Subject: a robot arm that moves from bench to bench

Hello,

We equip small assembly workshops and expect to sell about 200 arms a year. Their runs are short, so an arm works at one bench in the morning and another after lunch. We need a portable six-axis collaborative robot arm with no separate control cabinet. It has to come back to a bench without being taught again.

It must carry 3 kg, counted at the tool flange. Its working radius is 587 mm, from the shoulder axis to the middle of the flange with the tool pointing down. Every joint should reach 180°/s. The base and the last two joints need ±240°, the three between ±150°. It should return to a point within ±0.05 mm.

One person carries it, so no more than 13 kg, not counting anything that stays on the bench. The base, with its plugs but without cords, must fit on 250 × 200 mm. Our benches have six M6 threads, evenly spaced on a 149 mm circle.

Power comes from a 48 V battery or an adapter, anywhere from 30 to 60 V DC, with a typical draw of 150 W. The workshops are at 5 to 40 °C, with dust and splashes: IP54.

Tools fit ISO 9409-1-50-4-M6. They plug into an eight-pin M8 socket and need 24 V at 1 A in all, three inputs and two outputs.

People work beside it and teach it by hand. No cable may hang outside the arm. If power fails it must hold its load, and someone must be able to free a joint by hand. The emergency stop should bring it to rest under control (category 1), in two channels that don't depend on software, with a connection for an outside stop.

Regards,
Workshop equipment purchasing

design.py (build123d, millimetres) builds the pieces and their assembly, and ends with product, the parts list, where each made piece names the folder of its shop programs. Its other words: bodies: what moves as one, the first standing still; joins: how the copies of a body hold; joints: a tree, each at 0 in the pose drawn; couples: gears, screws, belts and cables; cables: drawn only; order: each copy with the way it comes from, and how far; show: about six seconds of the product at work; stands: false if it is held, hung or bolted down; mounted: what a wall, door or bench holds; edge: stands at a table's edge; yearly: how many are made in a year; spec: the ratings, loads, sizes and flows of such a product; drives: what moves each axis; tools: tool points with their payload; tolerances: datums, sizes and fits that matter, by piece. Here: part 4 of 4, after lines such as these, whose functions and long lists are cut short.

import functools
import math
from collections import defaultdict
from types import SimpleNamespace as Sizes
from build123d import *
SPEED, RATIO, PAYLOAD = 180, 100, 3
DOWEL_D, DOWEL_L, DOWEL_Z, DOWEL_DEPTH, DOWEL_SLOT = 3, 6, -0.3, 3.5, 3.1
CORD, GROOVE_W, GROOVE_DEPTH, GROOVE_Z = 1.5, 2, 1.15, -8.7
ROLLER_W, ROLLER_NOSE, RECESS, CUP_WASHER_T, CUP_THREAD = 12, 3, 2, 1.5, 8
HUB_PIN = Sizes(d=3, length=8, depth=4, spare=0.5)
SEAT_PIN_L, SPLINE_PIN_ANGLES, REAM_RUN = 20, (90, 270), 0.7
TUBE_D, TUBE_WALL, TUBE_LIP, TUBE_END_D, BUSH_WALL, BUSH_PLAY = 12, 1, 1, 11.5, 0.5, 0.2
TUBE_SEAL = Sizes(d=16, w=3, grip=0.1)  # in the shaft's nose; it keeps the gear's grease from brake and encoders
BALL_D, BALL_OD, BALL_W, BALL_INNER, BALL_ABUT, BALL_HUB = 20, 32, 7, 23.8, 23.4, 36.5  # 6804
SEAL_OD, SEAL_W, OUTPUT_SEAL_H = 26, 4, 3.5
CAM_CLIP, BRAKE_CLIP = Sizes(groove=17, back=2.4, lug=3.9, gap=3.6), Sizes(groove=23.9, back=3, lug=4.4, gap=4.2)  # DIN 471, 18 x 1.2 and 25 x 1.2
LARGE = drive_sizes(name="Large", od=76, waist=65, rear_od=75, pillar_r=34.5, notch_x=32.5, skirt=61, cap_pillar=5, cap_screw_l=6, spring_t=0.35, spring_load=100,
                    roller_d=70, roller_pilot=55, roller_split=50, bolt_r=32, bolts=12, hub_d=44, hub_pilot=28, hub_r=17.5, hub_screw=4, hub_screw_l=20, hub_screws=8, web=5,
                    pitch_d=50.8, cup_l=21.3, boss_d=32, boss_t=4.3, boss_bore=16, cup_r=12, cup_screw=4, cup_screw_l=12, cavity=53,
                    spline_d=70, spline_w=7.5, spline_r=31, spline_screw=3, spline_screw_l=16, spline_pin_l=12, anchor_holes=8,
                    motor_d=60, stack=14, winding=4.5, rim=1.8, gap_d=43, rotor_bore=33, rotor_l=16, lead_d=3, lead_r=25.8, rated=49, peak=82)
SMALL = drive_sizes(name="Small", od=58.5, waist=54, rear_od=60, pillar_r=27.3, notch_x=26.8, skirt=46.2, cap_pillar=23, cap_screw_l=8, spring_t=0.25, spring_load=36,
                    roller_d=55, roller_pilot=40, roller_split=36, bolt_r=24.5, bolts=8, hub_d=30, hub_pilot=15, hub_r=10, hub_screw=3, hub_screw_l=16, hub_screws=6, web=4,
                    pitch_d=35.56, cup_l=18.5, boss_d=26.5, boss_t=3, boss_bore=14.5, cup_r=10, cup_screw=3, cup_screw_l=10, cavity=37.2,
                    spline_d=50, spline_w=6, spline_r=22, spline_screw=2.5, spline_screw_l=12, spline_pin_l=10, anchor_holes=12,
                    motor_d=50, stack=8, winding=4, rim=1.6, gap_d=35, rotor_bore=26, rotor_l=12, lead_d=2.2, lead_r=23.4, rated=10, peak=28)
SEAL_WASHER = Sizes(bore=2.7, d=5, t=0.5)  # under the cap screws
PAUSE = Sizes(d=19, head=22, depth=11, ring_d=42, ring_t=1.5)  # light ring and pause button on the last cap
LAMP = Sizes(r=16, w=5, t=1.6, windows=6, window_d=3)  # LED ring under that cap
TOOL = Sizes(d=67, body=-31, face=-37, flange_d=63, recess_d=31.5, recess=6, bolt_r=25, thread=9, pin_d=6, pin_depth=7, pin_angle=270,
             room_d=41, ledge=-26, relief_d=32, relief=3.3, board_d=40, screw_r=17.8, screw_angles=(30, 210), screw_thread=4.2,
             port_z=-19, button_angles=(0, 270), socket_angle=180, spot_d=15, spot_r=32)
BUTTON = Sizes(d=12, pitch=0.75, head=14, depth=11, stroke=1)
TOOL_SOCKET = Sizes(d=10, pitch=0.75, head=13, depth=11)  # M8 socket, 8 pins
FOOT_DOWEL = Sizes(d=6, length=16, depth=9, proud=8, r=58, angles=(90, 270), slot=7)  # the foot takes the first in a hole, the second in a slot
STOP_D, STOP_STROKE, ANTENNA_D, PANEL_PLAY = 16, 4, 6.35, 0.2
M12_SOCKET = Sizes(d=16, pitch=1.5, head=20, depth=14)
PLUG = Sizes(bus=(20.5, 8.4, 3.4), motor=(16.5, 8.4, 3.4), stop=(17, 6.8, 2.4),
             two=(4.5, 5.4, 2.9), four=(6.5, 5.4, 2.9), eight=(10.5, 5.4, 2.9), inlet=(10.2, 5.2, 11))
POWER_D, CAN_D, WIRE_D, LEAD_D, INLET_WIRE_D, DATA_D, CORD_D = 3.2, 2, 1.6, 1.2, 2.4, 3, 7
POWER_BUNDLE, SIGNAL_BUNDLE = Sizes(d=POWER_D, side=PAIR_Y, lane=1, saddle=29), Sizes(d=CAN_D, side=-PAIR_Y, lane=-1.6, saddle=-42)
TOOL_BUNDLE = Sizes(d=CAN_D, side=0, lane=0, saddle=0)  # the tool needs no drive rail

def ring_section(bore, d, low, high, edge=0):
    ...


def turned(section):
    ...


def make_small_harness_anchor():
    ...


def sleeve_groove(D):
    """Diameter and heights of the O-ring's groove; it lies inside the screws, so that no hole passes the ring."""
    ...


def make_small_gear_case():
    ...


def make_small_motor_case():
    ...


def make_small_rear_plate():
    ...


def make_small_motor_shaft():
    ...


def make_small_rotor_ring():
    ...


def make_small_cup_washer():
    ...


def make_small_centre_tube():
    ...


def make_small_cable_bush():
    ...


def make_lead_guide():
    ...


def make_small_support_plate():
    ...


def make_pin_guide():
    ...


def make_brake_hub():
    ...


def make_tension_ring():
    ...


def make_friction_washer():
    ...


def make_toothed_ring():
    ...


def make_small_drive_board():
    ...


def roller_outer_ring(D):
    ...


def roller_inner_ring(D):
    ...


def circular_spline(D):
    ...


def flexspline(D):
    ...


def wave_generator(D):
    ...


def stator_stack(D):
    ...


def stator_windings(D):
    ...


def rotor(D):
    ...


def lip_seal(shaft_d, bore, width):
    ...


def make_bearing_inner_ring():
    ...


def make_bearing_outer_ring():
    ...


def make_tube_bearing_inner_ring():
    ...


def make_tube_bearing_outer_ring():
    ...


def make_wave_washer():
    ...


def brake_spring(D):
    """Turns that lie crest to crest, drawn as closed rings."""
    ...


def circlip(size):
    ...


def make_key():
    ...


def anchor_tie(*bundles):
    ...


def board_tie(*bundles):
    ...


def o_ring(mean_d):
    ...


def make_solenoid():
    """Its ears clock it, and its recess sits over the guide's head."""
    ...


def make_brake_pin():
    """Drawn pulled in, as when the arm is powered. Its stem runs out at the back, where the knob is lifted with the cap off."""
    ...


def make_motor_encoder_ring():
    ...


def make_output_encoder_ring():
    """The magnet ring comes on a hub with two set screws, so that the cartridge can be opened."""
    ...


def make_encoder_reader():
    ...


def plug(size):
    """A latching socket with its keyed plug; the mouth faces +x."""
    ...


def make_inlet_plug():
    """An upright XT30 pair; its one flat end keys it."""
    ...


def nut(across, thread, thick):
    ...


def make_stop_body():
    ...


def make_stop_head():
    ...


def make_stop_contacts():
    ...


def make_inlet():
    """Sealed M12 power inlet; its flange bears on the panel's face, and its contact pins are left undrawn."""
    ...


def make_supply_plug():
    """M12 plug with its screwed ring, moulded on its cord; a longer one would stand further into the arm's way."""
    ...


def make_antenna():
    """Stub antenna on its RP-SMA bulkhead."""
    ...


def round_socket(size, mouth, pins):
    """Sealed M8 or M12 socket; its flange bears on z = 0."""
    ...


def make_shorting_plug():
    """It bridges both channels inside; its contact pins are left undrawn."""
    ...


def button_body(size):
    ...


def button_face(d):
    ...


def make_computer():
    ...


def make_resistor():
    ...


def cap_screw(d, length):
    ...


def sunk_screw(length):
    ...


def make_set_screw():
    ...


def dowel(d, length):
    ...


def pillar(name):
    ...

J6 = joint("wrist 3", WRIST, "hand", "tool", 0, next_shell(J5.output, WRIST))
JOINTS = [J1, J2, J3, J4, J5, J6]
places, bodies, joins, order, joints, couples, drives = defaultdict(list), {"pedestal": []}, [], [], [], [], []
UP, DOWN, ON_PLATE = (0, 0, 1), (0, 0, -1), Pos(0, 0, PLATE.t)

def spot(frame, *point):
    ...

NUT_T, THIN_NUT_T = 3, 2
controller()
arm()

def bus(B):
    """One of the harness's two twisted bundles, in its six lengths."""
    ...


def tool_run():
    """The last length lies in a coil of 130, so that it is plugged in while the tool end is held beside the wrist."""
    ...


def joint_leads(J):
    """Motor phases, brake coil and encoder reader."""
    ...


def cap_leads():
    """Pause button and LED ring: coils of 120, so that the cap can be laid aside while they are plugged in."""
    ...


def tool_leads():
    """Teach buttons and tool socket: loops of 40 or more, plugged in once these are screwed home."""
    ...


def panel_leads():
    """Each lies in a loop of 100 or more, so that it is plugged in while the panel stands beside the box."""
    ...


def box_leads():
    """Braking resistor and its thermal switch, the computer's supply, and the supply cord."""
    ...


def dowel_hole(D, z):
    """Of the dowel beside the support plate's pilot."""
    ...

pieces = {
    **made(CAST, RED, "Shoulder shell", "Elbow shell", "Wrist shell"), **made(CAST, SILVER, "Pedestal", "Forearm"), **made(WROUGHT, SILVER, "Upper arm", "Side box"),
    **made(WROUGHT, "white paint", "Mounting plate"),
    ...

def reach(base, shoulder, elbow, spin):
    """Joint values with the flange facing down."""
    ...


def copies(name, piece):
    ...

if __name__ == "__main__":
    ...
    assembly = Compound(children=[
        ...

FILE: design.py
        *copies("Large output seal", lip_seal(LARGE.hub_d, LARGE.hub_d + 2 * OUTPUT_SEAL_H, ROLLER_NOSE)),  # Large output seal
        *copies("Large spline dowel", dowel(HUB_PIN.d, LARGE.spline_pin_l)),  # Large spline dowel
        *copies("Large face O-ring", o_ring(LARGE.face_ring)),  # Large face O-ring
        *copies("Large sleeve O-ring", o_ring(sleeve_groove(LARGE)[0] - CORD)),  # Large sleeve O-ring
        *copies("Small gear case", make_small_gear_case()),  # Small gear case
        *copies("Small motor case", make_small_motor_case()),  # Small motor case
        *copies("Small rear plate", make_small_rear_plate()),  # Small rear plate
        *copies("Small motor shaft", make_small_motor_shaft()),  # Small motor shaft
        *copies("Small rotor ring", make_small_rotor_ring()),  # Small rotor ring
        *copies("Small cup washer", make_small_cup_washer()),  # Small cup washer
        *copies("Small centre tube", make_small_centre_tube()),  # Small centre tube
        *copies("Small cable bush", make_small_cable_bush()),  # Small cable bush
        *copies("Small harness anchor", make_small_harness_anchor()),  # Small harness anchor
        *copies("Small support plate", make_small_support_plate()),  # Small support plate
        *copies("Small drive board", make_small_drive_board()),  # Small drive board
        *copies("Small roller outer ring", roller_outer_ring(SMALL)),  # Small roller outer ring
        *copies("Small roller inner ring", roller_inner_ring(SMALL)),  # Small roller inner ring
        *copies("Small circular spline", circular_spline(SMALL)),  # Small circular spline
        *copies("Small flexspline", flexspline(SMALL)),  # Small flexspline
        *copies("Small wave generator", wave_generator(SMALL)),  # Small wave generator
        *copies("Small stator", stator_stack(SMALL)),  # Small stator
        *copies("Small windings", stator_windings(SMALL)),  # Small windings
        *copies("Small rotor", rotor(SMALL)),  # Small rotor
        *copies("Small output seal", lip_seal(SMALL.hub_d, SMALL.hub_d + 2 * OUTPUT_SEAL_H, ROLLER_NOSE)),  # Small output seal
        *copies("Small spline dowel", dowel(HUB_PIN.d, SMALL.spline_pin_l)),  # Small spline dowel
        *copies("Small face O-ring", o_ring(SMALL.face_ring)),  # Small face O-ring
        *copies("Small sleeve O-ring", o_ring(sleeve_groove(SMALL)[0] - CORD)),  # Small sleeve O-ring
        *copies("Brake hub", make_brake_hub()),  # Brake hub
        *copies("Tension ring", make_tension_ring()),  # Tension ring
        *copies("Toothed ring", make_toothed_ring()),  # Toothed ring
        *copies("Friction washer", make_friction_washer()),  # Friction washer
        *copies("Bearing inner ring", make_bearing_inner_ring()),  # Bearing inner ring
        *copies("Bearing outer ring", make_bearing_outer_ring()),  # Bearing outer ring
        *copies("Tube bearing inner ring", make_tube_bearing_inner_ring()),  # Tube bearing inner ring
        *copies("Tube bearing outer ring", make_tube_bearing_outer_ring()),  # Tube bearing outer ring
        *copies("Wave washer", make_wave_washer()),  # Wave washer
        *copies("Brake spring", brake_spring(LARGE)),  # Brake spring
        *copies("Light brake spring", brake_spring(SMALL)),  # Light brake spring
        *copies("Lead guide", make_lead_guide()),  # Lead guide
        *copies("Circlip", circlip(CAM_CLIP)),  # Circlip
        *copies("Brake circlip", circlip(BRAKE_CLIP)),  # Brake circlip
        *copies("Shaft key", make_key()),  # Shaft key
        *copies("Cable tie", anchor_tie(POWER_BUNDLE, SIGNAL_BUNDLE)),  # Cable tie
        *copies("Board tie", board_tie(POWER_BUNDLE, SIGNAL_BUNDLE)),  # Board tie
        *copies("Tool cable tie", anchor_tie(TOOL_BUNDLE)),  # Tool cable tie
        *copies("Tool board tie", board_tie(TOOL_BUNDLE)),  # Tool board tie
        *copies("Pin guide", make_pin_guide()),  # Pin guide
        *copies("Brake pin", make_brake_pin()),  # Brake pin
        *copies("Motor encoder ring", make_motor_encoder_ring()),  # Motor encoder ring
        *copies("Output encoder ring", make_output_encoder_ring()),  # Output encoder ring
        *copies("Encoder reader", make_encoder_reader()),  # Encoder reader
        *copies("Brake solenoid", make_solenoid()),  # Brake solenoid
        *copies("Input seal", lip_seal(BALL_D, SEAL_OD, SEAL_W)),  # Input seal
        *copies("Tube seal", lip_seal(TUBE_D - TUBE_SEAL.grip, TUBE_SEAL.d, TUBE_SEAL.w)),  # Tube seal
        *copies("Sealing washer", turned(ring_section(SEAL_WASHER.bore, SEAL_WASHER.d, 0, SEAL_WASHER.t, 0))),  # Sealing washer
        *copies("Bus plug", plug(PLUG.bus)),  # Bus plug
        *copies("Motor plug", plug(PLUG.motor)),  # Motor plug
        *copies("Resistor plug", plug(PLUG.motor)),  # Resistor plug
        *copies("Stop plug", plug(PLUG.stop)),  # Stop plug
        *copies("Two-pin plug", plug(PLUG.two)),  # Two-pin plug
        *copies("Four-pin plug", plug(PLUG.four)),  # Four-pin plug
        *copies("Eight-pin plug", plug(PLUG.eight)),  # Eight-pin plug
        *copies("Inlet plug", make_inlet_plug()),  # Inlet plug
        *copies("Board pillar", pillar("Board pillar")),  # Board pillar
        *copies("Short cap pillar", pillar("Short cap pillar")),  # Short cap pillar
        *copies("Long cap pillar", pillar("Long cap pillar")),  # Long cap pillar
        *copies("Power board pillar", pillar("Power board pillar")),  # Power board pillar
        *copies("Computer pillar", pillar("Computer pillar")),  # Computer pillar
        *copies("Stop button", make_stop_body()),  # Stop button
        *copies("Stop button head", make_stop_head()),  # Stop button head
        *copies("Stop contacts", make_stop_contacts()),  # Stop contacts
        *copies("Stop button nut", turned(ring_section(STOP_D, 20, 0, 4))),  # Stop button nut
        *copies("Supply inlet", make_inlet()),  # Supply inlet
        *copies("Supply plug", make_supply_plug()),  # Supply plug
        *copies("Antenna", make_antenna()),  # Antenna
        *copies("Antenna nut", nut(8, ANTENNA_D, THIN_NUT_T)),  # Antenna nut
        *copies("Ethernet socket", round_socket(M12_SOCKET, 12, 4)),  # Ethernet socket
        *copies("Signal socket", round_socket(M12_SOCKET, 12, 8)),  # Signal socket
        *copies("Outside stop socket", round_socket(M12_SOCKET, 12, 4)),  # Outside stop socket
        *copies("Shorting plug", make_shorting_plug()),  # Shorting plug
        *copies("Socket nut", nut(19, M12_SOCKET.d, NUT_T)),  # Socket nut
        *copies("Tool socket", round_socket(TOOL_SOCKET, 8, 8)),  # Tool socket
        *copies("Teach button", button_body(BUTTON)),  # Teach button
        *copies("Teach button face", button_face(BUTTON.d)),  # Teach button face
        *copies("Pause button", button_body(PAUSE)),  # Pause button
        *copies("Pause button face", button_face(PAUSE.d)),  # Pause button face
        *copies("Pause button nut", nut(22, PAUSE.d, NUT_T)),  # Pause button nut
        *copies("LED ring", turned(ring_section(2 * LAMP.r - LAMP.w, 2 * LAMP.r + LAMP.w, 0, LAMP.t))),  # LED ring
        *copies("Computer", make_computer()),  # Computer
        *copies("Braking resistor", make_resistor()),  # Braking resistor
        *copies("Set screw", make_set_screw()),  # Set screw
        *copies("Dowel", dowel(DOWEL_D, DOWEL_L)),  # Dowel
        *copies("Hub dowel", dowel(HUB_PIN.d, HUB_PIN.length)),  # Hub dowel
        *copies("Seat dowel", dowel(HUB_PIN.d, SEAT_PIN_L)),  # Seat dowel
        *copies("Foot dowel", dowel(FOOT_DOWEL.d, FOOT_DOWEL.length)),  # Foot dowel
        *copies("Cap screw M2x5", cap_screw(2, 5)),  # Cap screw M2x5
        *copies("Cap screw M2x6", cap_screw(2, 6)),  # Cap screw M2x6
        *copies("Cap screw M2.5x5", cap_screw(2.5, 5)),  # Cap screw M2.5x5
        *copies("Cap screw M2.5x6", cap_screw(2.5, 6)),  # Cap screw M2.5x6
        *copies("Cap screw M2.5x8", cap_screw(2.5, 8)),  # Cap screw M2.5x8
        *copies("Cap screw M2.5x12", cap_screw(2.5, 12)),  # Cap screw M2.5x12
        *copies("Cap screw M2.5x25", cap_screw(2.5, 25)),  # Cap screw M2.5x25
        *copies("Cap screw M3x10", cap_screw(3, 10)),  # Cap screw M3x10
        *copies("Cap screw M3x16", cap_screw(3, 16)),  # Cap screw M3x16
        *copies("Cap screw M3x20", cap_screw(3, 20)),  # Cap screw M3x20
        *copies("Cap screw M4x12", cap_screw(4, 12)),  # Cap screw M4x12
        *copies("Cap screw M4x20", cap_screw(4, 20)),  # Cap screw M4x20
        *copies("Cap screw M6x35", cap_screw(6, 35)),  # Cap screw M6x35
        *copies("Countersunk screw M3x8", sunk_screw(8)),  # Countersunk screw M3x8
        *copies("Countersunk screw M3x25", sunk_screw(25)),  # Countersunk screw M3x25
    ])

product = {
    "name": "Portable six-axis collaborative arm, 3 kg",
    "yearly": 200,
    "pieces": pieces,
    "bodies": bodies,
    "joins": joins,
    "joints": joints,
    "couples": couples,
    "drives": drives,
    "tools": [{"on": "Tool end-1", "at": spot(J6.output, 0, 0, TOOL.face), "payload_kg": PAYLOAD}],
    # Rails: 48 V (30 to 60), slow fuse of 10 A, from the battery or adapter by the M12 inlet, with two pins on each pole, to the power board.
    #   Drive rail: 48 V, 8 A running and 13 A peak (380 and 620 W), through two switches in series, which start softly. Lifting 3 kg at full reach and speed takes 330 W.
    #     The controller shares out the peak between the joints, and under 44 V it lowers the speed with the voltage.
    #   Brake line: 48 V, 3 mA, through two further switches in series; nothing else can feed it.
    #   Stop, category 1, two channels (yellow leads): the computer's enable runs through the resistor's thermal switch, then in each channel through one
    #     contact of the stop button and one pin pair of the outside stop's socket. Only an outside stop, or the shorting plug in its place, closes these pairs.
    #     The computer reads and compares both channels; when one opens, the drives ramp to rest in 0.25 s and drop their pins. After 0.5 s a timer of
    #     its own in each channel opens one switch of the drive rail and one of the brake line, whatever the software does. Restarting needs a reset.
    #   A drive that loses CAN or its supply ramps down by itself; the braking motors then feed the logic rail through the switches' body diodes.
    #   Logic rail: 48 V, 1 A, not switched, with a slow fuse of 2 A before its thin wire; 5 V, 1 A for the computer from the power board (grey lead).
    #   From 63 V, the M12 inlet's limit, the chopper feeds the resistor with 11 A, 710 W (white leads); the resistor's thermal switch trips the stop.
    #     On an adapter, which takes no current back, the computer lowers this limit to 3 V over the supply.
    #   The red bundle holds the drive rail and the return, each on two wires of 0.5 mm2 and two pins; the blue one holds the logic rail, the brake line
    #     and the CAN pair. Both run from board to board through each centre tube; the last length is one blue bundle: logic rail, return and CAN pair.
    # Each drive board: three half bridges to its motor (orange lead, two pins a phase; large 5.5 A, 9.2 A peak; small 2.3 A, 6.4 A peak), 3.3 V and serial
    #   data to its encoder reader (grey), and 12 V to its brake solenoid (red and black) through two switches, one of which only the brake line closes.
    #   The joints are freed in turn: the motor eases the tooth off the pin, the coil pulls with 0.6 A for 50 ms, and is then pulsed down to 0.18 A.
    # Last drive board: pause button and LED ring (grey). Tool board: 24 V, 1 A in all, two outputs of 0.5 A and three inputs to the M8 socket,
    #   and both teach buttons (grey). Computer: antenna, Ethernet socket and signal socket (grey).
    # The harness is threaded with crimped contacts, which then go into their housings; each bundle of wires is drawn as one cable
    "cables": [{"d": d, "finish": colour + " rubber", "through": run} for d, colour, run in (
        *[(POWER_D, "red", run) for run in bus(POWER_BUNDLE)], *[(CAN_D, "blue", run) for run in (*bus(SIGNAL_BUNDLE), tool_run())],
        *[lead for J in JOINTS for lead in joint_leads(J)], *cap_leads(), *tool_leads(), *panel_leads(), *box_leads())],
    "order": order,
    "tolerances": {f"{D.name} {plate} plate": dowel_hole(D, D.foot + inside) for D in (LARGE, SMALL) for plate, inside in (("rear", -1), ("support", 1))},
    "show": [{"move": reach(-45, 20, 85, -150), "seconds": 1.6}, {"move": reach(-45, 55, 90, -150), "seconds": 0.7},
             {"move": reach(-45, 56, 90, 150), "seconds": 1.7, "steady": True}, {"move": reach(30, 25, 80, 150), "seconds": 0.9},
             {"move": {J.name: 0 for J in JOINTS}, "seconds": 1.6}],
    "stands": False,
    "mounted": ["Mounting plate-1"],
    "edge": [-1, 0, 110],
    "spec": {"grams": 12900 + 530, "volts": 48, "watts": 150, "ip": 54, "mates": [["Tool end-1", f"PCD {2 * TOOL.bolt_r}"]],
             "loads": [{"on": "Tool end-1", "newtons": 10 * PAYLOAD, "way": DOWN, "at": spot(J6.output, 0, 0, TOOL.face)}]},
}
